**Kick-off memo: inverted trinocular laboratory microscope**

Cell-culture laboratories want to look at living, unstained cells through the bottom of the vessel they grow in, by eye and by camera. We will build 2,000 a year, at a factory cost of at most €1,100 including optics and camera.

**On the bench**
- At most 450 wide, 600 deep and 650 mm high, with everything at its end of travel (mains cord excluded). One person carries it: 16 kg at most.
- Stage top no higher than 220 mm; eyepieces 350 to 450 mm above the bench.
- IEC 61010-1, including standing on a 10 degree slope.

**Specimen**
- Flasks up to 60 mm tall, properly lit. The stage takes 20 N.
- 60 mm dishes and 76 x 26 mm slides are moved under control over at least 95 x 65 mm.
- Surfaces are wiped with 70% ethanol. What lies next to the vessel lifts out without tools. Small spills must stay off the electrics.

**Image**
- Four objective places, M25 x 0.75, shoulder 45 mm from the specimen. Bright field and phase contrast.
- At least 7 mm of focus, with a fine motion of at most 0.3 mm a turn. The coarse knob needs at most 0.3 N m, and focus must not sink.
- Eyepieces of 23.2 mm fit, spacing 58 to 72 mm, one adjustable by 4 dioptres each way.
- C-mount camera, 17.526 mm from flange to sensor. Changing between eye and camera needs no refocusing.

**Supply**
- The G4 halogen bulb that the laboratories stock, 6 V 35 W, dimmable. Mains 100 to 240 V through an IEC 60320 C14 inlet.

**Our shop**
We make light-metal instruments. We cannot grind slideways or polish glass, and one fitter with hand tools must be able to align each microscope.

---

**Folding the light under a low stage**

The objectives look up, so the light leaves them downwards and has to come back up to the eyes. I set the stage top at 190 mm and the specimen 3 mm above it, which puts the objective shoulders at 148 mm.

The shortest path uses one mirror in the foot, throwing the beam forwards and up at 45 degrees. With a focus shaft low enough for a resting forearm, 64 mm in front of the objective and 70 mm above the bench, that beam passes 12 mm from the shaft's centre. The focus gears there are 51 mm across, so it loses. I use two mirrors: down to 23 mm above the bench, 183 mm forwards under the gears, then up a front pillar. A tube lens, a field lens and a relay lens carry the image. Each mirror seat rocks on a ball and is aimed by three screws from outside, which suits one fitter with a screwdriver.

The camera's path from splitter to sensor is about 229 mm. Laid straight out to the left, the camera's back would stand 281 mm from the centre. The specimen guide reaches 242 mm to the right, so the width would be 523 mm. A third mirror therefore turns the light up, and the camera stands on a short side arm.

The stand must be stiff, hollow and light. Milling it from solid would spend the cost target on chips, and iron is 2.7 times as dense. At 2,000 a year a die-casting tool pays: A380 with 3 mm walls and a 6 mm deck, drafted, with its seats milled. The rear housing is 190 mm wide, for the electrics and for stability.

**Lifting the nosepiece, not the vessel**

A moving stage would put the guide and the 20 N hand load through the focus gears. I fix the stage and lift the nosepiece on a bought, preloaded crossed-roller way, since we cannot grind one.

A 20-tooth pinion of module 0.5 lifts the rack, driven 5 to 1 by the coarse shaft: π x 10 / 5 = 6.3 mm a turn. The fine motion needs another 21 to 1. In one pair that is a wheel of 420 teeth, 210 mm across. Two more 5 to 1 pairs give 6.3 / 25 = 0.25 mm a turn, and all three stages share one tooth form and 100-tooth brass wheels.

The first fine wheel is a friction clutch, so a coarse knob can turn without spinning the fine shaft. A wave washer presses it with 15 N. At friction 0.15 on mean radii of 4.8 and 6.1 mm that is 24 N mm, or 120 N mm at the coarse knob. One newton of lifted weight asks 1 N mm there, so the clutch holds 120 N against a nosepiece of under 20 N.

Hard stops allow 6 mm down and 2 mm up. Against a stop, each lift wheel slips on a tolerance ring at 1.1 N m, or 220 N at the rack. With both hands, 440 / (14 x 0.5 x 0.32) is about 200 MPa in the C45 pinion's teeth, which yield at about 340. The brass rack's thicker teeth see 130 MPa, so it must be ordered half-hard.

The turret's axis leans 20 degrees. The working objective stands upright, and the tip of the opposite one lies 26 mm lower, clear of the stage. A sprung ball finds the four places.

**Two eyes and a camera**

A slide in the tube carries a 20/80 splitter cube and a plain block with the same 20 mm of glass, so the focus stays when the rod is pulled. A tilting mirror would leave the eyes dark while the camera works.

The head tilts the view 45 degrees. Its halves swing 40 mm prism arms about one hinge, between 43.5 and 69.5 degrees from the middle: 80 x sin gives 55.1 to 74.9 mm. The left eyepiece sits in a threaded ring with 3.2 mm of travel each way. At f 25 mm a dioptre is 0.625 mm, so that is 5.1 dioptres.

**Light from above, heat kept there**

The lamp arm slides on an extruded column. A screw and T-nut clamp it. A second, sprung screw pulls the nut with 100 N, so friction on two faces gives about 30 N and the unclamped lamp, under 20 N, does not drop. The f 80 condenser lens focuses about 75 mm below its mount. A slider offers an open hole and two phase rings.

A series resistor at half lamp voltage would burn 3.5 V x 4 A = 14 W in the housing, so a board pulses the lamp instead. A folded aluminium shield stands between the bulb and the PPS hood.

**Moving a dish across a fixed stage**

A moving top plate as wide as the stage would sweep 212 + 95 = 307 mm and carry the hand's load. Instead a holder glides over the fixed stage, driven by two racks from coaxial knobs at the right edge. It moves 110 x 75 mm. Brass gibs set the dovetails, so no ground ways are needed. The frame clicks in and comes out by hand, and the stage insert lifts out.

**Who makes what**

The visible shells, arm and rear panel are die-cast: they need draft, cored bosses and stock on the seats. Stage, slides and most of the guide are milled from 6061, with round inside corners. Turret and barrels are turned, and gears hobbed with run-out for the hob. The focus and dimmer knobs and the hood are moulded. Flat plates are laser-cut. Glass, bearings, roller way, supply unit and camera are bought.

**Building it up**

The gearbox is built between its two cheeks with slide and roller way, then hung in the stand from four screws. The coarse wheel is rolled in from below, the knob shafts come in from the sides, and set screws lock them from below. Carrier, turret and objectives follow. Then come switch and dimmer, the bottom plate with its mirrors, and the rear panel with the electrics. Stage, column and rail go on as one group, then the guide, the lamp, and the tube with head and camera. Last, the mirrors are aimed and the phase rings centred.

**Against the memo**

- Size: met, about 390 x 540 x 564 mm with lamp raised and guide run out.
- Mass: estimated 13 kg, to be weighed.
- Stage 190 mm, eyepieces about 390 to 405 mm: met.
- Slope: the side tipping edge is about 53 mm from the centre at mid-depth, so a centred mass may lie about 300 mm high. To be tested with the guide run out, as are earthing and the rest of IEC 61010-1.
- Flasks: met for height, 75 mm free at the condenser's working height; their lighting is to be tested.
- Stage load: met for strength. Even a 40 mm wide tongue of the 2 mm insert sees only 20 x 20 / (40 x 2² / 6) = 15 MPa, and 6061-T6 yields at about 275. Taking only the 82 mm of full thickness beside the pocket, 20 N in the middle of 230 mm sags the stage 1.3 µm. The 2 mm insert and the free front corners give more, so a hand leaning there may defocus; to be tested.
- Guided travel: met, 110 x 75 mm. Flasks and plates do not fit the frame and are moved by hand.
- Ethanol: met at the vessel, where stage, insert and frame are anodised; the paint and the ABS knobs are to be tested. Bleach must stay off the aluminium.
- Lift-out parts: met by frame and insert; the holder round the frame is screwed on and lies beside a flask. That stays open: it needs a tool-free fixing, unless the laboratories accept wiping it in place.
- Spills: a collar and a drip rim guard the slide's window, and the supply sits high under a closed deck. Nothing is liquid-tight; to be tested.
- Objective places and shoulder distance: met, four M25 x 0.75 and 193 - 148 = 45 mm.
- Focus: met, 8 mm and 0.25 mm a turn. Coarse torque is estimated at 0.14 N m; torque and sinking are to be tested. Each gear mesh has 0.04 mm of play, which the lifted weight has to take up; the fine knob's dead turn is to be tested too.
- Bright field: the 48 mm hole gives NA 24 / 80 = 0.30, against 0.50 in the 40x objective; evenness and contrast are to be tested. Phase contrast: to be tested. There are two rings for three objectives, and the objective lenses must be ordered with matching phase plates.
- Eyepiece fit, spacing and dioptres: met, 23.2 mm, 55.1 to 74.9 mm and 5.1 each way.
- Camera flange distance: met, 17.526 mm in the bought camera. Equal focus for eye and camera: to be tested.
- Bulb and inlet: provided, with a 100 to 240 V supply unit. The dimmer board is drawn without its circuit, which must be designed before dimming can be tested; the hood's temperature is to be tested too.
- Alignment: all by screws, but those of the foot mirrors face the bench. Whether one fitter can reach them while looking in is to be tried.
- Cost: not costed; a parts and labour sum against €1,100 is due before release. Die-cast shells, one gear size and the bought roller way serve it.

design.py (build123d, millimetres) builds the pieces and their assembly, and ends with product, the parts list, where each made piece names the folder of its shop programs. Its other words: bodies: what moves as one, the first standing still; joins: how the copies of a body hold; joints: a tree, each at 0 in the pose drawn; stops: copies that meet at the end of a range; couples: gears, screws, belts and cables; followers: pushed along until they touch; springs: their two ends; cables: drawn only; order: each copy with the way it comes from, and how far; show: about six seconds of the product at work; bends: pressed aside as the other moves; carries: the load of its use; yearly: how many are made in a year; spec: the ratings, loads, sizes and flows of such a product. Part 1 of 4:

FILE: design.py
"""Inverted trinocular laboratory microscope."""
from functools import cache
from math import cos, pi, radians, sin, sqrt, tan, acos

from build123d import *


# Stand and stage
WALL, DECK_WALL, DRAFT, CORE_DRAFT = 3, 6, 0.7, 1.5
BASE_Z, VALLEY_Z, DECK_Z, STAGE_Z = 5, 101, 170, 190
TUBE_Y, AXIS_Y, SCOOP_Y, COLUMN_Y, REAR_Y = -57, 126, 219, 254, 256
NOSE_R, SPINE_HALF, REAR_HALF, WING_Y, WING_ANGLE = 36.5, 35, 95, 198, 30
STAGE_HALF, STAGE_DEPTH, STAGE_T, INSERT_D, INSERT_T = 106, 252, STAGE_Z - DECK_Z, 88, 2
PLATE_T, SWITCH_ALONG, SWITCH_Z, SWITCH_PITCH, DIMMER_Y, DIMMER_Z = 2, 37, 61, 30, -26, 72
STAGE_SCREWS = [(0, 10), (-70, 240), (70, 240)]
PLATE_SCREWS = [(side * x, y) for x, y in ((30.5, -50), (30.5, 10), (44, 208.5)) for side in (-1, 1)]
PLATE_PINS, PLATE_EARTH, DRAIN_AT, COLLAR_H = [(-30.5, -20), (30.5, 178)], (-45, 228), (0, 160), 3
FEET = [(-24, -67), (24, -67), (-85, 243), (85, 243)]
# Rear panel, seen from behind
PANEL_H, PORT_AT, INLET_AT, SOCKET_AT, EARTH_AT = 15, (0, 73), (-54, 30), (65, 122), (58, 50)
PANEL_SCREWS = [(x, y) for x in (-86, 86) for y in (6, 154)]
SOCKET_SCREWS = [(-13.5, 0), (13.5, 0)]
BOARD_AT, BOARD_Z, BOARD_SIZE, BOARD_HOLES = (31.5, 26), 6, (86, 34, 1.6), [(-24.5, 0), (24.5, 0)]
SUPPLY_ON_PANEL, SUPPLY_SCREWS = Pos(-10, 112, 3) * Rot(180, 0, 0), [(-43, 0), (43, 0)]  # under the closed deck, 85 above the floor
# Focus drive: three stages of 5 to 1 give 0.25 a turn of the fine knob and 6.3 a turn of the coarse one
MODULE, PINION, WHEEL, BACKLASH, WHEEL_T = 0.5, 20, 100, 0.02, 4
PINION_R, CENTRES, TOOTH = MODULE * PINION / 2, MODULE * (PINION + WHEEL) / 2, pi * MODULE
FOCUS_Y, FOCUS_Z, FOCUS_DOWN, FOCUS_UP = 62, 70, 6, 2
CHEEK_X, CHEEK_T, BUSH_END, COARSE_X, FINE_X, SHAFT_L = 23, 6, 40, 36, 60, 150
JOURNAL, KNOB_SEAT, SHAFT_END, BUSH_D, WAVE_GAP, SHIM_T = 7.97, 7.49, 3.55, 12, 0.6, 0.5  # the seats that are pressed into the knobs are knurled
# The first wheel is a friction clutch on the idler: 15 N give 120 N mm at the coarse knob, which holds the height. The fine knobs
# are sprung against the coarse ones with twice that drag, so they only ride round with them. Behind the clutch, weight keeps the teeth in touch.
CLUTCH_X, CLUTCH_GAP, FINE_GAP, SPACER_L, COARSE_WHEEL_X, COARSE_L = 2, 0.7, 0.8, 6, 8, 23.5
COARSE_TEETH, IDLER_TEETH, LIFT_TEETH, SMALL_TEETH, GUIDE_TEETH = (17, 22.4), (6.5, 13), (-7.5, 7.5), (9, 15), (-13, -7)
LIFT_WHEEL_X, RACK_BACK, RACK_FOOT = 17.5, 5, 2
SLIP_X, SLIP_D, SLIP_L = 13.5, 9.5, 8  # at an end stop the lift wheels slip on tolerance rings, with 220 N each on the rack
LIFT_RACK, Y_RACK, X_RACK = (-11, 13), (-71, 13), (-62, 58)  # toothed lengths, from the pinion
CEILING = VALLEY_Z - WALL - FOCUS_Z
SLIDE_FRONT, SLIDE_BACK, SLIDE_FOOT = FOCUS_Y + CENTRES + PINION_R + RACK_BACK - AXIS_Y, 16, -24
CARRIER_Z = VALLEY_Z + COLLAR_H + FOCUS_DOWN
WAY_H, WAY_L, GUIDE_T, WAY_RAIL_SCREWS, WAY_TABLE_SCREWS = 12, 50, 10, [(0, -12.5), (0, 12.5)], [(x, y) for x in (-10.5, 10.5) for y in (-10, 10)]
CHEEK_END = AXIS_Y - FOCUS_Y + SLIDE_BACK + WAY_H + GUIDE_T
HANGERS, CHEEK_SCREWS, CARRIER_SCREWS = (-16, 95), [(CHEEK_END - GUIDE_T / 2, z) for z in (-16, 8)], [(-11, -10), (11, -10)]
# Nosepiece: M25 x 0.75 objectives, their shoulders 45 under the specimen
LEAN, OBJECTIVE_R, SHOULDER_Z, TURRET_T, DETENT_R, OBJECTIVE_THREAD = 20, 25, 148, 16, 37, 25
TURRET_GRIP, DIOPTRE_GRIP = (60, 87.8, 3), (60, 36.9, 1.5)  # flutes: count, circle, width
BEARING_W, BEARING_SPAN, PIVOT_TOP, TURRET_TOP, LENS_LEDGE, OBJECTIVE_L, FRONT_LENS_D = 5, 14, 15.8, 23, 32, 38, 12
BALL_D, NOTCH_D, SPRING_D, SPRING_WIRE, SPRING_L = 4, 3.4, 3.8, 0.5, 10
BALL_SUNK = BALL_D / sqrt(2) - NOTCH_D / 2
DETENT_DEPTH = BALL_SUNK + BALL_D / 2 + SPRING_L
# Lens seats: each lens lies in the core of its ring's thread
RING_PITCH, RING_T, OBJECTIVE_RING, EYE_RING, HINGE_THREAD, LENS_RING, CONDENSER_RING, LENS_T = 0.75, 3, 19, 21, 22, 24, 56, 4
# Each mirror seat rocks on a ball, and is aimed and locked from outside by three screws round it
BEAM_H, MIRROR_T, SEAT_W, SEAT_BALL, SEAT_SCREWS = 18, 3, 22, (0, 2), [(-7, -1), (7, -1), (0, 8)]
SEAT_GAP = sqrt(BALL_D ** 2 - 3.4 ** 2)
# The tube lens (f 155) images 25 before the field lens; the relay (f 123) images 263 behind itself, in the eyepieces and the camera: tube factor 1
FIELD_Y, FIELD_T, FIELD_SCREWS = -26, 9, [(-10, 0), (10, 0)]
# Tube and side port
TUBE_Z, TUBE_R, ELBOW_H, ARM_H, ARM_HALF, ARM_END, FLOOR_T, DOVETAIL_D, DOVETAIL_H = 214, 34, 67, 43, 29, -122, 4, 44, 8
PORT_X, SLEEVE_H, ADAPTER_H, PORT_BORE, C_MOUNT = -91, 45, 54.5, 35, 25.4
ROD_Y, ROD_Z, PRISM_TRAVEL, PRISM_HALF, ROD_BUSH_L, ROD_BUSH_D, ROD_END = -20, 30, 18, 13, 22, 11.03, 4.05  # both seats are knurled
PRISM_WAY_Z, PRISM_WAY_SCREWS, PRISM_BALL_X, NOTCH_PAST = 9.5, [(-29, -18), (8, -18)], -5, 0.2
PRISM_NOTCHES = [(PRISM_BALL_X + x, ROD_Y) for x in (NOTCH_PAST, -PRISM_TRAVEL - NOTCH_PAST)]  # they lie past the stops, so the ball presses the slide home
FLOOR_SCREWS = [(-88, -22), (-88, 22), (-44, -22), (-44, 22), (18, 20)]
MITRE_WALL, MITRE_PINS, MOUNT_R, SLEEVE_SCREWS, SPIGOT_NECK, ADAPTER_NECK = 5, [(-25, -6), (25, -6)], 17, [(-18, 0), (18, 0)], 38, 31
# Binocular head
INCLINE, NECK_L, NECK_SCREW_R, HALF_L, HALF_FLOOR, KNUCKLE_R, POST_D = 45, 40, 24.5, 70, 4, 19, 28
SWING_R, SWING, SWING_IN, SWING_OUT, SWING_PIN_R, HEAD_PRISM = 40, 56, 12.5, 13.5, 27, 12
BED_L, BED_W = SWING_R + HEAD_PRISM / 2, HEAD_PRISM + 0.2
EYE_X, EYE_Y, EYE_BORE = SWING_R * sin(radians(SWING)), -SWING_R * cos(radians(SWING)), 23.2
LEMON_SHIFT, FLANGE_T, FLANGE_PITCH, EYE_SEAT, LEFT_TUBE, EYEPIECE_L, DISC_H, TICK = 2, 6, 42, 40, 18, 29, 13.5, 0.25
COVER_R, COVER_T, COVER_L, COVER_ANGLE, HINGE_NUT_D = 34.4, 1, 63, 90, 33.5
ELBOW_PRISM, BED_STOCK, HINGE_GAP, DIOPTRE_TRAVEL, DIOPTRE_NECK, DIOPTRE_STOP_Z = 18, 0.5, 1, 3.2, 25, 14.5  # 5 dioptres each way
ELBOW_EXIT, DIOPTRE_THREAD_Z = ELBOW_PRISM * (0.5 + sqrt(0.5)), DIOPTRE_STOP_Z - 1.5 - DIOPTRE_TRAVEL - EYE_SEAT
# Lamp arm and condenser
COLUMN_H, COLUMN_HALF, LAMP_Z, TOWER_H, LAMP_BASE_T, HOOD_H, CLAMP_Z, LAMP_DROP = 242, 21, 396, 59, 10, 81, -20, 62
REACH, CLAMP_WALL, NUT_BELOW, NUT_ABOVE, BRIDGE_H, LAMP_RISE = COLUMN_Y - AXIS_Y, 5, 48, 20, 33, 28
DRAG_ABOVE, DRAG_D, DRAG_WIRE, DRAG_L = 14, 8, 1.4, 10  # a sprung screw pulls the T-nut with 100 N, so that the unclamped arm stays
SHIELD_T, SHIELD_ROOF, SHIELD_H, SHIELD_FOOT, SHIELD_LIFT, SHIELD_NOTCH, SHIELD_SCREWS = 1.5, (11, 15.5), 36, 8.5, 2, (5.5, 24), [(-20.5, 0), (20.5, 0)]
BULB_Y = 19  # from the holder's face to the filament
COLUMN_SCREWS, COLUMN_STOPS = [(-15.5, 12), (15.5, 12), (0, 24)], (LAMP_Z - STAGE_Z + CLAMP_Z - NUT_BELOW - LAMP_DROP - 2.75, 26)
BASE_SCREWS, HOLDER_SCREWS, IRIS_SCREWS, CONDENSER_SCREWS, COLUMN_PINS = [[(-x, y), (x, y)] for x, y in ((22.5, 19), (12, 24), (13, 25), (9.5, 35.2), (16, 4.5))]
IRIS_HOLDER_H, CONDENSER_H, CONDENSER_D, SLIDER_W, SLIDER_T, SLIDER_STEP, SLIDER_BALL = 14, 89, 80, 58, 14, 46, (16.5, 25.6)
APERTURE, IRIS_D, DIFFUSER_D, LIGHT_RING_D, LIGHT_RING_Z, CENTRING_X = 48, 66, 51, 36, 6, 13.5  # a stop of 48 before the f 80 lens gives NA 0.30
# Specimen guide, measured from its shaft at the stage's top
GUIDE_X, GUIDE_Y, X_TRAVEL, Y_TRAVEL = 128, 205, (-54, 56), (-66, 9)
RAIL_FACE, RAIL_Z, Y_STOP, RAIL_SCREWS = -PINION_R - RACK_BACK, -12, (-40, -16), [(-155, -12), (38, -12)]
BEAM_Z, BEAM_T, WAY_Y, SADDLE, SADDLE_TOP, BEAM_SCREWS = 11, 10, 22.5, (-104, -48), 10.5, [(-9, 35), (4, 35)]
X_STOPS = [(SADDLE[0] + X_TRAVEL[0] - 1.5, WAY_Y), (SADDLE[1] + X_TRAVEL[1] + 1.5, WAY_Y)]
GIB_T, Y_GIB, X_GIB = 1.5, (11, 6, 134, range(-50, 51, 50)), (8, 4.8, 174, range(-74, 57, 26))  # the way's neck and height, the gib's length and screws
GLIDE_PADS, CLIP_NOTCH = [(-45, -14.5), (45, -14.5)], 0.3
X_RACK_SCREWS, FORK_SCREWS = [(-96, 9), (-72, 9)], [(-96, -12.5), (-72, -12.5)]
FORK_Z, FORK_T, FORK_HALF, FORK_Y, FRAME_T, CLIP_X, CLIP_Y, DISH_Y = 0.3, 4, 78, -17, 3, 86, -24, -50.5
FORK_TOP, FRAME_LEDGE, CLIP_T, CLIP_W, CLIP_R = FORK_Z + FORK_T, 0.8, 0.3, 8, 1.5
CLIP_PATH = [(4, 0.15), (-5, 0.15), (-5, 6), (-12, 6), (-12, -0.6)]  # drawn free: the frame lifts its tip 0.6, with 4 N, until it clicks into a notch
CLIP_LEAD = (3, 1.5)
SMALL_PINION_Z, Y_KNOB_Z, X_KNOB_Z = 1.2, -94, -119.3

PITCH = {2: 0.4, 3: 0.5, 4: 0.7, 5: 0.8}
CUT, UP, DOWN = Mode.SUBTRACT, (Align.CENTER, Align.CENTER, Align.MIN), (Align.CENTER, Align.CENTER, Align.MAX)
FLIP, TO_RIGHT, TO_LEFT, TO_FRONT, TO_REAR = Rot(180, 0, 0), Rot(0, 90, 0), Rot(0, -90, 0), Rot(90, 0, 0), Rot(-90, 0, 0)
SIDES = (TO_RIGHT, TO_LEFT)


def up(z):
    return Pos(0, 0, z)


def spin(angle):
    return Rot(0, 0, angle)


def at(points, z=0, way=Location(), frame=Location()):
    """Places at height z in a frame, each facing the given way."""
    return [frame * Pos(x, y, z) * way for x, y in points]


def around(r, count, start=0):
    return [(r * cos(radians(start + 360 * k / count)), r * sin(radians(start + 360 * k / count))) for k in range(count)]


# Where the groups stand
SWITCH = Pos(SPINE_HALF, WING_Y, BASE_Z) * spin(WING_ANGLE) * Rot(90 - DRAFT, 0, 0) * Pos(SWITCH_ALONG, SWITCH_Z - BASE_Z)
DIMMER = Pos(SPINE_HALF, DIMMER_Y, BASE_Z) * Rot(0, 90 - DRAFT, 0) * Pos(BASE_Z - DIMMER_Z, 0)
PANEL = Pos(0, REAR_Y, BASE_Z) * spin(180) * Rot(90 - DRAFT, 0, 0)
STUD, LUG_MOUTH = PANEL * Pos(*EARTH_AT, PANEL_H - WALL) * FLIP, Pos(-6.5, 0, 7)
STUD_LUGS, SUPPLY = [STUD * spin(90 * k) * up(z) for k, z in enumerate((0.5, 5, 5.8))], PANEL * SUPPLY_ON_PANEL  # the inlet's earth has a nut of its own
EARTHS = [Pos(*PLATE_EARTH, BASE_Z), Pos(-50, 238, DECK_Z - DECK_WALL) * FLIP]  # bottom plate and stand
FOCUS, SLIDE, CARRIER = Pos(0, FOCUS_Y, FOCUS_Z), Pos(0, AXIS_Y, FOCUS_Z), Pos(0, AXIS_Y, CARRIER_Z) * spin(-90)
IDLER, LIFT = FOCUS * Pos(0, -CENTRES), FOCUS * Pos(0, CENTRES)
LIFT_RACK_ON_SLIDE = Pos(0, SLIDE_FRONT - RACK_BACK) * TO_FRONT * spin(90)
WAY_ON_SLIDE, HUB_SCREW = Pos(0, SLIDE_BACK, SLIDE_FOOT + WAY_L / 2) * TO_REAR, up(WHEEL_T + 2.5) * TO_RIGHT
TURRET_ON_CARRIER = up(SHOULDER_Z - CARRIER_Z) * Rot(-LEAN, 0, 0) * Pos(0, OBJECTIVE_R, -TURRET_T)
TURRET = CARRIER * TURRET_ON_CARRIER
STATIONS = [spin(90 * k) * Pos(0, -OBJECTIVE_R, TURRET_T) * Rot(LEAN, 0, 0) for k in range(4)]
TUBE, LAMP, COLUMN, GUIDE = Pos(0, TUBE_Y, TUBE_Z), Pos(0, AXIS_Y, LAMP_Z), Pos(0, COLUMN_Y, STAGE_Z), Pos(GUIDE_X, GUIDE_Y, STAGE_Z)
MITRE, HEAD_ON_TUBE = up(ELBOW_H) * Rot(INCLINE / 2, 0, 0), up(ELBOW_H) * Rot(INCLINE, 0, 0) * up(NECK_L)
HEAD, PORT, ROD = TUBE * HEAD_ON_TUBE, TUBE * Pos(PORT_X, 0, ARM_H), Pos(0, ROD_Y, ROD_Z) * TO_RIGHT
RIGHT_EYE, LEFT_EYE = EYES = [HEAD * Pos(side * EYE_X, EYE_Y, HALF_L) for side in (1, -1)]
PRISM_BEDS = {1: spin(SWING - 90) * up(HALF_FLOOR), -1: spin(-SWING - 90) * up(HALF_L / 2 + HALF_FLOOR)}
COVERS = {side: Pos(side * (EYE_X + LEMON_SHIFT), EYE_Y + 10, HALF_L - 5) * Rot(90.8, 0, 0) for side in (1, -1)}
PORT_SEAT = Pos(PORT_X, 0, FLOOR_T) * spin(90)
SEATS = [Pos(0, AXIS_Y, BASE_Z), Pos(0, TUBE_Y, BASE_Z) * spin(180), TUBE * PORT_SEAT]
FIELD = Pos(0, FIELD_Y, BASE_Z + BEAM_H) * TO_FRONT * up(-FIELD_T / 2)
MIRROR = up(BEAM_H) * Rot(45, 0, 0) * up(-MIRROR_T)
CONDENSER, LAMP_BASE = LAMP * up(-IRIS_HOLDER_H), LAMP * up(TOWER_H)
SLIDER = CONDENSER * up(-SLIDER_T - 0.1)
CABLE_CLIP, CLIP_EYE = Pos(-14, 85, BRIDGE_H), Pos(-8, 0, 3.4) * TO_REAR
HOOD_SCREW = Pos(0, 33) * Rot(-89, 0, 0) * Pos(0, -5)
Y_RACK_ON_RAIL = Pos(-PINION_R, 0, sum(GUIDE_TEETH) / 2) * TO_RIGHT * spin(90)
TUBE_CLAMPS = [spin(angle) * up(-4) * TO_RIGHT * up(SPIGOT_NECK / 2 + 0.5) for angle in (-22, 90, 202)]  # the screws' points
PORT_CLAMP, DIOPTRE_SCREW = up(SLEEVE_H - 4.5) * TO_REAR * up(ADAPTER_NECK / 2 + 0.5), up(DIOPTRE_STOP_Z) * TO_REAR * up(DIOPTRE_NECK / 2 + 3)
PRISM_BALL = Pos(PRISM_BALL_X, ROD_Y, PRISM_WAY_Z + NOTCH_PAST) * FLIP
DETENTS = [TURRET * Pos(0, -DETENT_R), SLIDER * Pos(*SLIDER_BALL), TUBE * Pos(-PRISM_TRAVEL, 0) * PRISM_BALL]
DRAG = Pos(0, REACH - CLAMP_WALL - 1, CLAMP_Z + DRAG_ABOVE) * TO_FRONT
TOP_STOP = Pos(0, 30, LAMP_Z - STAGE_Z + CLAMP_Z + NUT_ABOVE + LAMP_RISE + 1.5) * TO_REAR
LIGHT_RINGS = at(around(SLIDER_STEP, 2), LIGHT_RING_Z)
CENTRING = [place * Pos(x, LIGHT_RING_D / sqrt(2) - CENTRING_X, 2.5) * TO_REAR for place in LIGHT_RINGS for x in (-CENTRING_X, CENTRING_X)]
PLUNGERS = [place * Pos(0, -LIGHT_RING_D / 2, 2.5) * TO_FRONT for place in LIGHT_RINGS]


# Features that many pieces share
def block(x0, x1, y0, y1, z0, z1, mode=Mode.ADD):
    with Locations((x0, y0, z0)):
        Box(x1 - x0, y1 - y0, z1 - z0, align=Align.MIN, mode=mode)


def turned(*profile, mode=Mode.ADD):
    """Revolves a closed outline of (diameter, height) about Z."""
    with BuildSketch(Plane.XZ) as half:
        Polygon(*[(d / 2, z) for d, z in profile], align=None)
    revolve(half.sketch, Axis.Z, mode=mode)


def pad(sketch, z0, z1, draft=0, mode=Mode.ADD):
    """Extrudes a sketch from z0 to z1, narrowing by the draft."""
    solid = Solid.extrude(sketch.face().moved(up(z0)), (0, 0, z1 - z0))
    if draft:
        solid = solid.draft([f for f in solid.faces() if abs(f.normal_at().Z) < 0.5], Plane((0, 0, z0), z_dir=(0, 0, z1 - z0)), draft)
    add(solid, mode=mode)


def across(sketch, half, mode=Mode.ADD):
    """Extrudes a side view (y, z) to both sides."""
    extrude(Plane.YZ * sketch, half, both=True, mode=mode)


def holes(places, *steps):
    """A stepped hole of (diameter, depth) under each place."""
    with Locations(*places):
        for d, depth in steps:
            Cylinder(d / 2, depth, align=DOWN, mode=CUT)


def tapped(places, d, depth):
    holes(places, (d, depth), (d - PITCH[d], depth + 3 * PITCH[d]))


def notches(places):
    with Locations(*places):
        Cone(NOTCH_D / 2, 0, NOTCH_D / 2, align=UP, mode=CUT)


def lens_seat(place, ring, through):
    holes([place], (ring, RING_T + 1), (ring - RING_PITCH, RING_T + LENS_T), (ring - 4, through))


def outline(*points, r=0):
    with BuildSketch() as s:
        Polygon(*points, align=None)
        if r:
            fillet(s.vertices(), r)
    return s.sketch


def mirrored(*points, r=0):
    """An outline from its right half."""
    return outline(*points, *[(-x, y) for x, y in reversed(points)], r=r)


def oblong(x0, x1, y0, y1, r=0):
    return outline((x0, y0), (x1, y0), (x1, y1), (x0, y1), r=r)


def disc(d, x=0, y=0):
    with BuildSketch() as s, Locations((x, y)):
        Circle(d / 2)
    return s.sketch


def nose(r, half, back, corner=0):
    """A round front between flat sides."""
    y = -sqrt(r * r - half * half)
    with BuildSketch() as s:
        with BuildLine():
            ThreePointArc((-half, y), (0, -r), (half, y))
            Polyline((half, y), (half, back), (-half, back), (-half, y))
        make_face()
        if corner:
            fillet(s.vertices().group_by(Axis.Y)[-1], corner)
    return s.sketch


def dovetail(place, neck, height, length, mode=Mode.ADD):
    """A 60 degree way: it runs along the place's X and widens along its Z."""
    top = neck / 2 + height * tan(radians(30))
    extrude(place * (Plane.YZ * mirrored((neck / 2, 0), (top, height))), length / 2, both=True, mode=mode)


def teeth(count, z0, z1):
    """Involute teeth of 20 degrees, the first on +X."""
    pitch_r = MODULE * count / 2
    base, root, tip = pitch_r * cos(radians(20)), pitch_r - 1.25 * MODULE, pitch_r + MODULE
    involute = lambda r: tan(a := acos(min(base / r, 1))) - a
    point = lambda r, k, side: Vector(r, 0).rotate(Axis.Z, 360 * k / count + side * 180 / pi * ((TOOTH / 2 - BACKLASH) / 2 / pitch_r + involute(pitch_r) - involute(r) + 0.1 / r * (r == root)))
    edges = []
    for k in range(count):
        edges += [Edge.make_three_point_arc(*[point(r, k, side) for r in (root, pitch_r, tip)]) for side in (-1, 1)]
        edges += [Edge.make_line(point(tip, k, -1), point(tip, k, 1)), Edge.make_line(point(root, k, 1), point(root, k + 1, -1))]
    extrude(Face(Wire(edges)).moved(up(z0)), z1 - z0, dir=(0, 0, 1))


def rack_gaps(span, place=Location()):
    """Tooth gaps along X; the pitch line is at z = 0 and the teeth point up."""
    half = lambda z: (TOOTH / 2 + BACKLASH) / 2 + z * tan(radians(20))
    gap = extrude(Plane.XZ * mirrored((half(-1.25 * MODULE), -1.25 * MODULE), (half(MODULE), MODULE)), 8, both=True, mode=Mode.PRIVATE)
    with Locations(*[place * Pos(k * TOOTH, 0) for k in range(int(span[0] / TOOTH), int(span[1] / TOOTH) + 1)]):
        add(gap, mode=CUT)


def rack_screws(span, place, z=RACK_FOOT - RACK_BACK):
    return at([(span[0] - 5, 0), (span[1] + 5, 0)], z, frame=place)


def ring(d, bore, height):
    with BuildPart() as p:
        turned((bore, 0), (d, 0), (d, height), (bore, height))
    return p.part


# Stand
@cache
def stand_form(wall):
    """The stand's outside (wall 0), or the room in it."""
    deck, slope = DECK_WALL * bool(wall), tan(radians(WING_ANGLE))
    with BuildPart() as spine:
        pad(nose(NOSE_R - wall, SPINE_HALF - wall, SCOOP_Y - TUBE_Y).moved(Pos(0, TUBE_Y)), BASE_Z, STAGE_Z - deck, DRAFT)
        across(outline((-30 - wall, STAGE_Z), (22 - wall, VALLEY_Z - wall), (REAR_Y, VALLEY_Z - wall), (REAR_Y, STAGE_Z)), 50, CUT)
        pad(oblong(wall - 22, 22 - wall, -40, 24 - wall, 7 - wall), BASE_Z, DECK_Z - deck, DRAFT)  # post under the stage
    with BuildPart() as p:
        wing = lambda x: (x, WING_Y + (x - SPINE_HALF) * slope + wall / cos(radians(WING_ANGLE)))
        pad(mirrored(wing(25), wing(REAR_HALF - wall), (REAR_HALF - wall, REAR_Y + 2 * wall)), BASE_Z, DECK_Z - deck, DRAFT)
        fillet([e for e in p.edges() if e.length > 150 and abs(e.center().X) > 80 and e.center().Y < 240], 6 - wall)
        scoop = mirrored((30 + wall / 2, -wall), (100 + wall / 2, 75 - wall))
        extrude(Pos(0, SCOOP_Y + wall, VALLEY_Z) * Rot(88, 0, 0) * scoop, 40, dir=(0, -1, 0), mode=CUT)  # room for the objectives
        pad(oblong(-25 - wall, 25 + wall, 236 - wall, 290, 3 + wall), DECK_Z, DECK_Z - 13 - wall, 3, CUT)  # recess under the column
        add(spine.part)
    return p.part


@cache
def stand_room():
    with BuildPart() as p:
        add(stand_form(WALL))
        for x, y in PLATE_SCREWS + PLATE_PINS:
            pad(disc(11, x, y), STAGE_Z, BASE_Z, DRAFT, CUT)
        for side in (1, -1):  # flanges for the rear panel
            pad(oblong(-10, 10, REAR_Y - 9, REAR_Y + 12, 3).moved(Pos(side * 90, 0)), DECK_Z, BASE_Z, DRAFT, CUT)
    return p.part


def switch_window(length):
    return Solid.extrude(oblong(-11.2, 13, -8.7, 8.7).face().moved(SWITCH * up(-WALL)), (0, -length, 0))


@cache
def stand_casting():
    with BuildPart() as p:
        add(stand_form(0))
        plinth = lambda x: (x, WING_Y - 1 + (x - SPINE_HALF) * tan(radians(WING_ANGLE)))
        pad(mirrored(plinth(25), plinth(REAR_HALF + 0.8), (REAR_HALF + 0.8, REAR_Y - 1), r=2), BASE_Z, 25, DRAFT)
        add(stand_room(), mode=CUT)
        with Locations(Pos(0, TUBE_Y - NOSE_R - 4.3, BASE_Z - 1) * Rot(-DRAFT, 0, 0)):
            Cylinder(5, STAGE_Z, align=UP, mode=CUT)  # flute down the front
        pad(oblong(-20, 20, AXIS_Y - 22, AXIS_Y + 21, 5), VALLEY_Z, VALLEY_Z + COLLAR_H, 5)  # a collar keeps spills out of the slide's window
        pad(oblong(-17, 17, AXIS_Y - 19, AXIS_Y + 18, 2), VALLEY_Z + COLLAR_H, VALLEY_Z - WALL, 4, CUT)
        pad(disc(22, 0, TUBE_Y), STAGE_Z, STAGE_Z - DECK_WALL, 4, CUT)
        add(switch_window(8), mode=CUT)
    return p.part


def hanger_screws(z):
    return at([(side * (CHEEK_X + CHEEK_T / 2), FOCUS_Y + y) for side in (1, -1) for y in HANGERS], z)


def switch_screws(z=0, frame=SWITCH):
    return at([(0, SWITCH_PITCH / 2), (0, -SWITCH_PITCH / 2)], z, frame=frame)


def make_stand():
    with BuildPart() as p:
        add(stand_casting())
        holes(at(STAGE_SCREWS, DECK_Z), (4, DECK_WALL))
        holes(at(around(MOUNT_R, 3, 90), STAGE_Z, frame=Pos(0, TUBE_Y)), (3, DECK_WALL))
        holes([EARTHS[1] * FLIP * up(DECK_WALL)], (3, DECK_WALL))
        holes(hanger_screws(VALLEY_Z), (3.4, WALL))
        tapped(at(PLATE_SCREWS, BASE_Z, FLIP), 3, 8)
        holes(at(PLATE_PINS, BASE_Z, FLIP), (2.98, 7.5))
        holes(at(PANEL_SCREWS, frame=PANEL), (3, 9))
        holes([FOCUS * side * up(SPINE_HALF) for side in SIDES], (17, 6))
        holes([DIMMER], (7.2, WALL))
        holes(switch_screws(), (2.4, WALL))
        holes([Pos(0, TUBE_Y - NOSE_R, 54) * TO_FRONT], (2, 6))
    return p.part


def make_bottom_plate():
    with BuildPart() as p:
        pad(nose(NOSE_R - 1.5, SPINE_HALF - 0.8, SCOOP_Y - TUBE_Y).moved(Pos(0, TUBE_Y)), 0, PLATE_T)
        pad(mirrored((30, WING_Y - 2), (REAR_HALF - 1.5, 233), (REAR_HALF - 1.5, REAR_Y - 1), r=3), 0, PLATE_T)
        holes(at([*PLATE_SCREWS, PLATE_EARTH], BASE_Z) + [s for seat in SEATS[:2] for s in at([*SEAT_SCREWS, SEAT_BALL], frame=seat)], (3.4, BASE_Z))
        holes(at(PLATE_PINS, PLATE_T), (3.03, PLATE_T))
        holes(at([DRAIN_AT], PLATE_T), (4.5, PLATE_T))
        holes(at(FIELD_SCREWS, PLATE_T, frame=Pos(0, FIELD_Y)), (3.4, PLATE_T))
    return p.part


@cache
def panel_casting():
    def bulge(wall):
        return mirrored((75 - wall / 2, 2 + wall), (90 - wall, 18 + wall / 2), (90 - wall, 141 - wall / 2), (77 - wall / 2, 154 - wall), (30 + wall, 154 - wall), (30 + wall, 143 - wall))

    with BuildPart() as p:
        pad(mirrored((92, 0), (92, 161), (78, 161), (78, 156), (28, 156), (28, 146), r=1.5), 0, WALL, 3)  # the gaps along the top are vents
        pad(bulge(0), WALL, PANEL_H, 20)
        pad(bulge(2), 0, PANEL_H - WALL, 20, CUT)
        with Locations(Pos(*PORT_AT, PANEL_H)):  # blind port for a second lamp
            Cone(32, 31, 4, align=UP)
            Cone(22, 29, 8, align=DOWN)
            Cone(26, 28, 4, align=UP, mode=CUT)
            Cone(20, 25, 5, align=DOWN, mode=CUT)
        for angle in (0, 135, 225):
            pad(oblong(27, 36, -2.5, 2.5, 1).moved(Pos(*PORT_AT) * spin(angle)), PANEL_H, PANEL_H + 6, 4)
        for k in range(-3, 4):  # cooling ribs
            pad(oblong(-1.5, 1.5, -13, 3, 1).moved(Pos(BOARD_AT[0] + 10 * k, BOARD_AT[1])), PANEL_H, PANEL_H + 3, 6)
        with Locations(*at(BOARD_HOLES, BOARD_Z, frame=Pos(*BOARD_AT))):
            Cone(3.2, 3.7, PANEL_H - WALL - BOARD_Z, align=UP)
        with Locations(*at(SUPPLY_SCREWS, way=FLIP, frame=SUPPLY_ON_PANEL)):
            Cone(3.2, 3.9, PANEL_H - WALL - SUPPLY_ON_PANEL.position.Z, align=UP)
        pad(oblong(-24, 24, -14.1, 14.1, 1).moved(Pos(*INLET_AT)), PANEL_H, PANEL_H - WALL, 5, CUT)
        for x, y in ((-79, 58), (-79, 128), (79, 92)):  # side vents
            pad(oblong(-1.5, 1.5, -9, 9, 1).moved(Pos(x, y)), PANEL_H, PANEL_H - WALL, 5, CUT)
    return p.part


def make_rear_panel():
    with BuildPart() as p:
        add(panel_casting())
        holes(at(PANEL_SCREWS, WALL) + at(BOARD_HOLES, PANEL_H, frame=Pos(*BOARD_AT)), (3.4, PANEL_H))
        holes(at(SOCKET_SCREWS, PANEL_H, frame=Pos(*SOCKET_AT)), (3, WALL))
        tapped(at(SUPPLY_SCREWS, frame=SUPPLY_ON_PANEL), 3, 7)
        for place, d in ((SOCKET_AT, 16), (EARTH_AT, 4), ((25, 46), 5.5)):
            holes(at([place], PANEL_H), (d, WALL))
    return p.part


def make_dimmer_board():
    with BuildPart() as p:
        Box(*BOARD_SIZE, align=UP)
        holes(at(BOARD_HOLES, 2), (3.2, 2))
    return p.part


def rail_screws(x):
    return [Pos(x, y, z) * TO_RIGHT for y, z in RAIL_SCREWS]


def make_stage():
    with BuildPart() as p:
        with BuildSketch() as plan:
            add(mirrored((STAGE_HALF, 0), (STAGE_HALF, STAGE_DEPTH), (32, STAGE_DEPTH), (21, COLUMN_Y + 32)))
            fillet([v for v in plan.vertices() if abs(v.X) == 32], 12)
            fillet([v for v in plan.vertices() if abs(v.X) in (21, STAGE_HALF)], 2)
        extrude(amount=-STAGE_T)
        holes([Pos(0, AXIS_Y)], (INSERT_D, INSERT_T), (INSERT_D - 8, STAGE_T))
        holes([Pos(18, AXIS_Y, -STAGE_T) * FLIP], (130, 14))  # room for the objectives
        holes(at(STAGE_SCREWS + [(-82, 32), (82, 32)]), (8, 10), (4.5, STAGE_T))
        holes(at(COLUMN_SCREWS, -STAGE_T, FLIP, Pos(0, COLUMN_Y)), (8, 11), (4.5, STAGE_T))
        holes(at(COLUMN_PINS, frame=Pos(0, COLUMN_Y)), (2.98, 6))
        pad(oblong(-17, 17, COLUMN_Y + 27, COLUMN_Y + 45, 3.5), -STAGE_T, -9, mode=CUT)
        tapped([Pos(0, GUIDE_Y) * s for s in rail_screws(STAGE_HALF)], 3, 9)
    return p.part


def make_stage_insert():
    with BuildPart() as p:
        Cylinder(INSERT_D / 2 - 0.15, INSERT_T, align=UP)
        Hole(20)
    return p.part


def make_mirror_seat():
    with BuildPart() as p:
        block(-SEAT_W / 2, SEAT_W / 2, -10, 12, SEAT_GAP, 30)
        split(bisect_by=Plane(MIRROR), keep=Keep.BOTTOM)
        tapped(at(SEAT_SCREWS, SEAT_GAP, FLIP), 3, 7)
        holes(at([SEAT_BALL], SEAT_GAP, FLIP), (3.4, 2))
    return p.part


def make_field_lens_holder():
    with BuildPart() as p:
        block(-15, 15, -BEAM_H, 15, 0, FIELD_T)
        lens_seat(up(FIELD_T), LENS_RING, FIELD_T)
        tapped([Pos(x, -BEAM_H, FIELD_T / 2) * TO_FRONT for x, _ in FIELD_SCREWS], 3, 5)
    return p.part


# Focus drive
def make_gear_cheek(side):
    """Lies flat: X runs to the rear from the knobs' axis, Y up."""
    with BuildPart() as p:
        pad(oblong(-CENTRES - 8, CHEEK_END, SLIDE_FOOT, CEILING, 2), 0, CHEEK_T)
        holes([up(CHEEK_T)], (BUSH_D, CHEEK_T))
        holes([Pos(0, SLIDE_FOOT, CHEEK_T / 2) * TO_FRONT], (3.4, 10), (3, -SLIDE_FOOT))  # for the set screw that locks the bush
        holes(at([(-CENTRES, 0), (CENTRES, 0)], CHEEK_T), (4.98, CHEEK_T))
        holes(at(CHEEK_SCREWS, CHEEK_T), (3.4, CHEEK_T))
        tapped([Pos(x, CEILING, CHEEK_T / 2) * TO_REAR for x in HANGERS], 3, 8)
        holes(at(CHEEK_SCREWS, CHEEK_T) if side > 0 else at(CHEEK_SCREWS, way=FLIP), (6, 3))
    return p.part


def cheek_screws(x):
    return [Pos(0, FOCUS_Y - AXIS_Y + y, z) * side * up(x) for side in SIDES for y, z in CHEEK_SCREWS]


def make_focus_guide():
    with BuildPart() as p:
        block(-CHEEK_X, CHEEK_X, SLIDE_BACK + WAY_H, SLIDE_BACK + WAY_H + GUIDE_T, SLIDE_FOOT, CEILING)
        holes(at(WAY_TABLE_SCREWS, WAY_H + GUIDE_T, frame=WAY_ON_SLIDE), (3.4, GUIDE_T))
        tapped(cheek_screws(CHEEK_X), 3, 8)
    return p.part


def make_focus_slide():
    top, shoulder = CARRIER_Z - FOCUS_Z, CEILING - FOCUS_UP
    with BuildPart() as p:
        block(-15, 15, SLIDE_FRONT, SLIDE_BACK, SLIDE_FOOT, shoulder)
        block(-15, 15, -17, SLIDE_BACK, shoulder, top)
        holes(at(WAY_RAIL_SCREWS, frame=WAY_ON_SLIDE), (3, 8))
        lens_seat(up(SLIDE_FOOT) * FLIP, LENS_RING, 70)
        tapped(at(CARRIER_SCREWS, top, frame=spin(-90)), 3, 8)
        tapped(rack_screws(LIFT_RACK, LIFT_RACK_ON_SLIDE, -RACK_BACK), 3, 7)
    return p.part


def make_rack(span):
    half = {LIFT_RACK: 7, Y_RACK: 3}[span]
    with BuildPart() as p:
        block(span[0] - 9, span[1] + 9, -half, half, -RACK_BACK, RACK_FOOT - RACK_BACK)
        block(*span, -half, half, -RACK_BACK, MODULE)
        rack_gaps(span)
        holes(rack_screws(span, Location()), (3.4, RACK_FOOT))
    return p.part


def make_wheel():
    with BuildPart() as p:
        teeth(WHEEL, 0, WHEEL_T)
        Hole(4)
    return p.part


def make_coarse_wheel():
    with BuildPart() as p:
        teeth(WHEEL, 0, WHEEL_T)
        pad(disc(18), 0, COARSE_TEETH[0] - COARSE_WHEEL_X)
        Hole(4)
        holes([HUB_SCREW * up(9)], (3, 9))
    return p.part


def make_lift_wheel():
    hub = SLIP_X - LIFT_WHEEL_X
    with BuildPart() as p:
        teeth(WHEEL, 0, WHEEL_T)
        pad(disc(16), hub, WHEEL_T + 1)
        holes([up(hub) * FLIP], (SLIP_D, SLIP_L), (8.03, SLIP_L + 1))
    return p.part


def make_lift_pinion():
    end = CHEEK_X - 0.2
    with BuildPart() as p:
        turned((0, -end), (7.4, -end), (8, 0.4 - end), (8, -SLIP_X), (8.6, -SLIP_X), (8.6, SLIP_X), (8, SLIP_X), (8, end - 0.4), (7.4, end), (0, end))
        teeth(PINION, *LIFT_TEETH)
        Hole(5.03 / 2)
    return p.part


def make_idler_pinion():
    with BuildPart() as p:
        Cylinder(JOURNAL / 2, 2 * (CHEEK_X - 0.2))
        teeth(PINION, *IDLER_TEETH)
        Hole(5.03 / 2)
    return p.part


def make_coarse_shaft():
    with BuildPart() as p:
        turned((0, COARSE_WHEEL_X), (7.4, COARSE_WHEEL_X), (JOURNAL, COARSE_WHEEL_X + 0.5), (JOURNAL, BUSH_END + SHIM_T), (KNOB_SEAT, BUSH_END + SHIM_T), (KNOB_SEAT, 52), (7, 53), (0, 53))
        teeth(PINION, *COARSE_TEETH)
        holes([up(53)], (4.03, 53))
    return p.part


def make_inner_shaft():
    end = SHAFT_L / 2
    with BuildPart() as p:
        turned((0, 0), (4, 0), (4, end - 9), (SHAFT_END, end - 9), (SHAFT_END, end - 0.5), (3, end), (0, end))
        mirror(about=Plane.XY)
    return p.part


def make_small_pinion():
    with BuildPart() as p:
        Cylinder(5, 6, align=UP)
        Cylinder(4.3, SMALL_TEETH[0], align=UP)
        teeth(PINION, *SMALL_TEETH)
        Hole(4.02 / 2)
        holes([up(3) * TO_RIGHT * up(5)], (3, 5))
    return p.part


def make_focus_bush():
    with BuildPart() as p:
        turned((8, CHEEK_X), (11.6, CHEEK_X), (BUSH_D - 0.02, CHEEK_X + 0.6), (BUSH_D - 0.02, CHEEK_X + CHEEK_T), (16, CHEEK_X + CHEEK_T), (16, BUSH_END), (8, BUSH_END))
    return p.part


def flutes(count, d, width, z0, z1, lean=2):
    with Locations(*[spin(360 * (k + 0.5) / count) * Pos(d / 2, 0) * Rot(0, -lean, 0) * up(z0) for k in range(count)]):
        Cylinder(width / 2, z1 - z0, align=UP, mode=CUT)


def make_coarse_knob():
    hub = BUSH_END + SHIM_T - COARSE_X
    with BuildPart() as p:
        turned((51, 0), (56.5, 0), (55.1, 20), (53, 21), (41, 21), (37, COARSE_L), (4.6, COARSE_L), (4.4, 19), (7.4, 18), (7.4, hub), (13, hub), (13.6, 21), (35.5, 21), (39.5, 18.5), (49.7, 18.5))
        flutes(72, 56.7, 1.3, -1, 22)
    return p.part


def make_fine_knob():
    hub = COARSE_X + COARSE_L + SPACER_L + FINE_GAP - FINE_X
    with BuildPart() as p:
        turned((30.5, 0), (36, 0), (35.6, 6), (34.4, 6.2), (33.6, 18), (31.6, 19), (0, 19), (0, 16.5), (3.5, 16.5), (3.5, hub), (8, hub), (8.4, 16.5), (29, 16.5))
        flutes(50, 36, 0.5, -1, 7)  # scale: 0.005 a tick
        with Locations(*[spin(7.2 * k) * Pos(17.2, 0) * Rot(0, -2, 0) * up(5) for k in range(50)]):
            Cylinder(0.55, 12.5, align=UP)  # grip ribs
    return p.part


def make_dimmer_knob():
    with BuildPart() as p:
        turned((16, 0), (20, 0), (18.7, 18.5), (16.5, 20), (13, 20), (12.6, 19.5), (0, 19.5), (0, 17.5), (5.95, 17.5), (5.95, 7), (9.5, 7), (9.9, 17.5), (14.8, 17.5))
        flutes(12, 21, 2, -1, 21)
    return p.part


# Nosepiece
def make_carrier():
    with BuildPart() as p:
        pad(oblong(-26, 26, -28, 32, 8), -2, 40)
        pad(oblong(-24, 24, -26, 26, 6.5), -2, 0, mode=CUT)  # the rim drips outside the stand's collar
        split(bisect_by=Plane(TURRET_ON_CARRIER * up(-SHIM_T)), keep=Keep.BOTTOM)
        holes([up(40)], (16, 40))
        holes(at(CARRIER_SCREWS, 40), (6, 30), (3.4, 40))
        holes([TURRET_ON_CARRIER], (8, 3))
        tapped([TURRET_ON_CARRIER], 4, 11.5)
        holes([TURRET_ON_CARRIER * Pos(0, -DETENT_R)], (BALL_D + 0.03, DETENT_DEPTH))
    return p.part


def turret_blank():
    with BuildPart() as p:
        turned((15.99, 0), (85, 0), (86, 0.5), (86, 7), (83, 8), (82, 12), (22, TURRET_TOP), (13, TURRET_TOP), (13, BEARING_SPAN), (15.99, BEARING_SPAN))
    return p.part


def make_turret():
    with BuildPart() as p:
        add(turret_blank())
        holes([s * up(4) for s in STATIONS], (29, 4), (OBJECTIVE_THREAD, 9.7), (OBJECTIVE_THREAD - 0.75, 11), (17, 28))  # M25 x 0.75 nosepiece
        notches(at(around(DETENT_R, 4)))
        flutes(*TURRET_GRIP, 0, 9, lean=0)
    return p.part


def make_turret_pivot():
    """A wave washer under its head preloads the two bearings against each other with 30 N."""
    head = BEARING_SPAN + WAVE_GAP
    with BuildPart() as p:
        turned((4.2, -3), (7.4, -3), (7.99, -2.7), (7.99, head), (10.5, head), (10.5, PIVOT_TOP), (4.2, PIVOT_TOP))
    return p.part


def make_bearing_spacer():
    return ring(15.9, 13, BEARING_SPAN - 2 * BEARING_W)


def objective_thread():
    """M25 x 0.75, 4.5 long, with its relief."""
    return (24, -4.5), (OBJECTIVE_THREAD, -4), (OBJECTIVE_THREAD, -1.3), (23.8, -1.3), (23.8, 0)


def make_objective_barrel():
    bore = OBJECTIVE_RING - RING_PITCH
    with BuildPart() as p:
        turned(*objective_thread(), (28, 0), (28, 3), (24, 5), (24, 30), (14, OBJECTIVE_L), (FRONT_LENS_D, OBJECTIVE_L), (FRONT_LENS_D, LENS_LEDGE),
               (bore, LENS_LEDGE), (bore, 0), (OBJECTIVE_RING, 0), (OBJECTIVE_RING, -4.5))
    return p.part


def make_dust_plug():
    with BuildPart() as p:
        turned((0, -4.5), *objective_thread(), (28, 0), (28, 4), (26, 5), (0, 5))
    return p.part


def make_lens_ring(d):
    with BuildPart() as p:
        add(ring(d, d - 5, RING_T))
        holes(at(around(d / 2 - 1.4, 2), RING_T), (0.8, 1.2))  # for a pin spanner
    return p.part


# Tube and side port
def tube_mount_blank():
    foot = STAGE_Z - TUBE_Z
    with BuildPart() as p:
        turned((0, foot), (65, foot), (65, foot + 1), (69, foot + 1), (69, foot + 4), (68, foot + 4), (68, foot + 4.6), (69, foot + 4.6), (69, -0.5), (68, 0), (DOVETAIL_D, 0), (DOVETAIL_D, -9), (0, -9))
        lens_seat(up(foot) * FLIP, LENS_RING, -foot)
    return p.part


def make_tube_mount():
    with BuildPart() as p:
        add(tube_mount_blank())
        block(-33, 33, -40, 28, -30, 0, Mode.INTERSECT)
        holes(at(around(MOUNT_R, 3, 90), -9), (6, 5), (3.4, 20))
        holes(at(FLOOR_SCREWS[-1:]), (6.5, 3))  # keys the tube by a screw head
        holes([place * up(16) for place in TUBE_CLAMPS], (4, 16))
        holes([spin(10) * Pos(0, -35, STAGE_Z - TUBE_Z + 2.5) * TO_FRONT], (1.2, 2.5))
        extrude(Plane.YZ.offset(33) * oblong(-8, 8, -18, -9, 1.6), -2, mode=CUT)  # blind filter slot
    return p.part


def tube_form(wall, stock=0):
    with BuildPart() as arm:
        pad(oblong(ARM_END + wall, 0, wall - ARM_HALF, ARM_HALF - wall, 16 - wall), 0, ARM_H - wall, 1)
        fillet(arm.edges().group_by(Axis.Z)[-1], 1 if wall else 2.5)
    with BuildPart() as p:
        pad(disc(2 * (TUBE_R - wall)), 0, 90, 1.1 if wall else DRAFT)
        split(bisect_by=Plane(MITRE * up(-MITRE_WALL if wall else stock)), keep=Keep.BOTTOM)
        add(arm.part)
    return p.part


@cache
def tube_casting(stock=0):
    with BuildPart() as room:
        add(tube_form(WALL))
        for place, outward in zip(at(FLOOR_SCREWS), (-90, 90, -90, 90, 48)):  # ribs for the floor's screws
            pad(oblong(-2.9, 10, -2.9, 2.9, 2.5).moved(place * spin(outward)), FLOOR_T, 80, -1, CUT)
    with BuildPart() as p:
        add(tube_form(0, stock))
        add(room.part, mode=CUT)
    return p.part


def neck_screws():
    """The faces that the heads bear on; each lies 24.5 above the mitre."""
    return [Pos(x, y, 24.5 - NECK_L - y * tan(radians(INCLINE / 2))) for x, y in around(NECK_SCREW_R, 3, -90)]


def make_tube_housing():
    with BuildPart() as p:
        add(tube_casting())
        tapped(at(FLOOR_SCREWS, FLOOR_T, FLIP), 3, 7)
        holes([MITRE], (34, MITRE_WALL))
        holes([HEAD_ON_TUBE * s * up(-22.5) for s in neck_screws()], (3, 9.5))
        holes(at(MITRE_PINS, frame=MITRE), (2.98, MITRE_WALL))
        holes([Pos(PORT_X, 0, ARM_H)], (24, WALL))
        holes(at(SLEEVE_SCREWS, ARM_H, frame=Pos(PORT_X, 0)), (3.4, WALL))
        holes([ROD * up(TUBE_R)], (11, TUBE_R - 10))
    return p.part


def make_tube_floor():
    inset = WALL + 0.3
    with BuildPart() as p:
        pad(oblong(ARM_END + inset, 0, inset - ARM_HALF, ARM_HALF - inset, 16 - inset), 0, FLOOR_T)
        pad(disc(2 * (TUBE_R - inset)), 0, FLOOR_T)
        holes([up(FLOOR_T)], (20, FLOOR_T))
        holes(at(FLOOR_SCREWS, FLOOR_T) + at([*SEAT_SCREWS, SEAT_BALL], frame=PORT_SEAT), (3.4, FLOOR_T))
        holes(at(around(14.5, 3) + PRISM_WAY_SCREWS, FLOOR_T), (3, FLOOR_T))
    return p.part


def make_tube_dovetail():
    d = DOVETAIL_D - 0.05
    with BuildPart() as p:
        turned((20, -DOVETAIL_H), (d - 0.6, -DOVETAIL_H), (d, 0.3 - DOVETAIL_H), (d, -3.5 - (d - SPIGOT_NECK) / 2), (SPIGOT_NECK, -3.5), (SPIGOT_NECK, 0), (20, 0))  # three cone points draw its flank down
        holes(at(around(14.5, 3), -DOVETAIL_H, FLIP), (6, 3.4), (3.4, DOVETAIL_H))
    return p.part

def make_prism_way():
    with BuildPart() as p:
        pad(outline((-33, ROD_Y - 4), (14, ROD_Y - 4), (25, -15), (25, 15), (-33, 15)), FLOOR_T, PRISM_WAY_Z)
        dovetail(up(PRISM_WAY_Z) * FLIP, 20.1, 3.7, 80, CUT)
        Hole(8.5)
        holes(at(PRISM_WAY_SCREWS, PRISM_WAY_Z), (6, 3.2), (3.4, 6))
        notches(at(PRISM_NOTCHES, PRISM_WAY_Z, FLIP))
    return p.part


def make_prism_slide():
    """Carries the splitter cube and a plain block of the same glass path. Its sprung ball lifts it into the way's flanks."""
    foot, end = PRISM_WAY_Z + 0.03, PRISM_TRAVEL + 9
    with BuildPart() as p:
        pad(outline((-PRISM_HALF, ROD_Y - 4), (PRISM_HALF, ROD_Y - 4), (end, -12.5), (end, 12.5), (-PRISM_HALF, 12.5)), foot, FLOOR_T + BEAM_H - 10)
        block(-PRISM_HALF, PRISM_HALF, ROD_Y - 4, ROD_Y + 4, foot, ROD_Z + 4)
        dovetail(Pos((end - PRISM_HALF) / 2, 0, foot) * FLIP, 20, 3.5, end + PRISM_HALF)
        holes(at([(0, 0), (PRISM_TRAVEL, 0)], ROD_Z), (15.5, ROD_Z))
        holes([Pos(PRISM_BALL_X, ROD_Y, ROD_Z + 4)], (5, 13), (4.2, ROD_Z))
        tapped([ROD * up(PRISM_HALF)], 3, 8)
    return p.part


def make_prism_rod():
    end = PRISM_TRAVEL + ROD_BUSH_L
    with BuildPart() as p:
        turned((0, -6), (2.3, -6), (3, -5.6), (3, -1.1), (2.3, -1.1), (2.3, 0), (5, 0), (5, end), (ROD_END, end), (ROD_END, end + 8), (3.2, end + 9), (0, end + 9))
    return p.part


def make_rod_knob():
    with BuildPart() as p:
        turned((3.98, 0), (7, 0), (7, 2), (9, 2.5), (8, 11), (6.5, 12.5), (0, 12.5), (0, 10), (3.98, 10))
    return p.part


def make_rod_bush():
    with BuildPart() as p:
        turned((5.5, 0), (10.4, 0), (ROD_BUSH_D, 1), (ROD_BUSH_D, 19), (9.5, ROD_BUSH_L), (5.5, ROD_BUSH_L))
    return p.part


def make_port_sleeve():
    with BuildPart() as p:
        turned((24, 0), (46, 0), (46, 0.8), (48, 0.8), (48, 35), (56, 36), (56, SLEEVE_H - 0.6), (54.8, SLEEVE_H), (PORT_BORE, SLEEVE_H), (PORT_BORE, 22), (24, 22))
        tapped(at(SLEEVE_SCREWS, way=FLIP), 3, 7)
        holes([PORT_CLAMP * up(12)], (4, 12))
    return p.part


def make_camera_adapter():
    spigot, top = PORT_BORE - 0.05, ADAPTER_H
    with BuildPart() as p:
        turned((20, -18), (spigot - 1, -18), (spigot, -17), (spigot, -4 - (spigot - ADAPTER_NECK) / 2), (ADAPTER_NECK, -4), (ADAPTER_NECK, -2), (spigot, -2),  # ring dovetail
               (spigot, 0), (52, 0), (52, 7.5), (50, 8.5), (41, 8.5), (41, 49), (40, 49.5), (33, 49.5), (33, top),
               (24.2, top), (24.2, top + 1.3), (C_MOUNT, top + 1.3), (C_MOUNT, top + 3.6), (24.6, top + 4), (20, top + 4))  # C-mount, 1 inch x 32
    return p.part


# Binocular head
def neck_blank():
    with BuildPart() as p:
        turned((39, -54), (66, -54), (66, -0.6), (64.8, 0), (POST_D, 0), (POST_D, -14), (16, -14), (16, ELBOW_EXIT - NECK_L), (39, ELBOW_EXIT - NECK_L))
    return p.part


def swing_pins(z):
    return [spin(side * SWING) * Pos(0, -SWING_PIN_R, z) for side in (1, -1)]


def make_head_neck():
    with BuildPart() as p:
        add(neck_blank())
        split(bisect_by=Plane(HEAD_ON_TUBE.inverse() * MITRE))
        holes(neck_screws(), (3.4, 30))
        holes([s * FLIP for s in neck_screws()], (6, 30))
        holes(swing_pins(0), (2.98, 7))
        holes(at(MITRE_PINS, way=FLIP, frame=HEAD_ON_TUBE.inverse() * MITRE), (3.03, 5))
    return p.part


def make_hinge_post():
    top, bore = HALF_L + HINGE_GAP, HINGE_THREAD - RING_PITCH
    with BuildPart() as p:
        turned((bore, -14), (POST_D - 0.6, -14), (POST_D + 0.06, -13), (POST_D + 0.06, -1.5), (POST_D - 0.05, -0.3), (POST_D - 0.05, top), (HINGE_THREAD, top), (HINGE_THREAD, top - 8), (bore, top - 8))
        for side, bed in PRISM_BEDS.items():  # windows for the prisms
            with Locations((side * 11, 0, bed.position.Z + HEAD_PRISM / 2)):
                Box(20, 40, HEAD_PRISM + 2, mode=CUT)
    return p.part


def lemon(inset, x=0, y=0):
    """The outline of a head half: two arcs between flat ends."""
    with BuildSketch() as s:
        Rectangle(55 - 2 * inset, 60)
        for shift in (10, -10):
            with Locations((0, shift)):
                Circle(34.5 - inset, mode=Mode.INTERSECT)
        fillet(s.vertices(), 5.5 - inset)
    return s.sketch.moved(Pos(x, y))


def flange_screws(side, z, frame=Location()):
    return at([(side * LEMON_SHIFT + k * FLANGE_PITCH / 2, 0) for k in (1, -1)], z, frame=frame)


def cover_sector(inner, outer, angle, y0, y1):
    """A part of a tube about Y that arches toward +Z."""
    return Solid.revolve(oblong(inner, outer, y0, y1).face().moved(Rot(0, -90 - angle / 2, 0)), angle, Axis.Y)


def make_grip_cover():
    with BuildPart() as p:
        add(cover_sector(COVER_R - COVER_T, COVER_R, COVER_ANGLE, -COVER_L, 0))
    return p.part


@cache
def half_room(side):
    """The hollow of a head half: prism room, channel to the hinge, and the knuckle's cored bore."""
    x, bed, knuckle_top = side * (EYE_X + LEMON_SHIFT), PRISM_BEDS[side] * up(BED_STOCK), HALF_L / 2 if side > 0 else HALF_L
    with BuildPart() as p:
        pad(lemon(2.8, x, EYE_Y), HALF_L, HALF_FLOOR + BED_STOCK, 1.2)
        for k in (1, -1):  # lugs for the flange screws
            pad(oblong(-9, 9, -4.1, 4.1, 3.6).moved(Pos(x + k * (FLANGE_PITCH / 2 + 4.5), EYE_Y)), 0, HALF_L, 1, CUT)
        if side < 0:  # wall round the other knuckle, and a rib under the prisms
            Cone(23, 22, bed.position.Z, align=UP, mode=CUT)
            pad(outline((15, -2.3), (47, -2.3), (47, 2.3), (28, 2.3), (28, 12), (15, 12), r=2).moved(spin(-SWING - 90)), 0, bed.position.Z, CORE_DRAFT, CUT)
        loft([bed * oblong(0, 27, -6.3, 6.3), bed * up(HALF_L - bed.position.Z) * oblong(0, 28, -7.4, 7.4)])
        pad(disc(POST_D - 1), knuckle_top, knuckle_top - HALF_L / 2, 1)
        if side > 0:
            pad(disc(2 * KNUCKLE_R + 2), HALF_L, HALF_L / 2, 1)
    return p.part
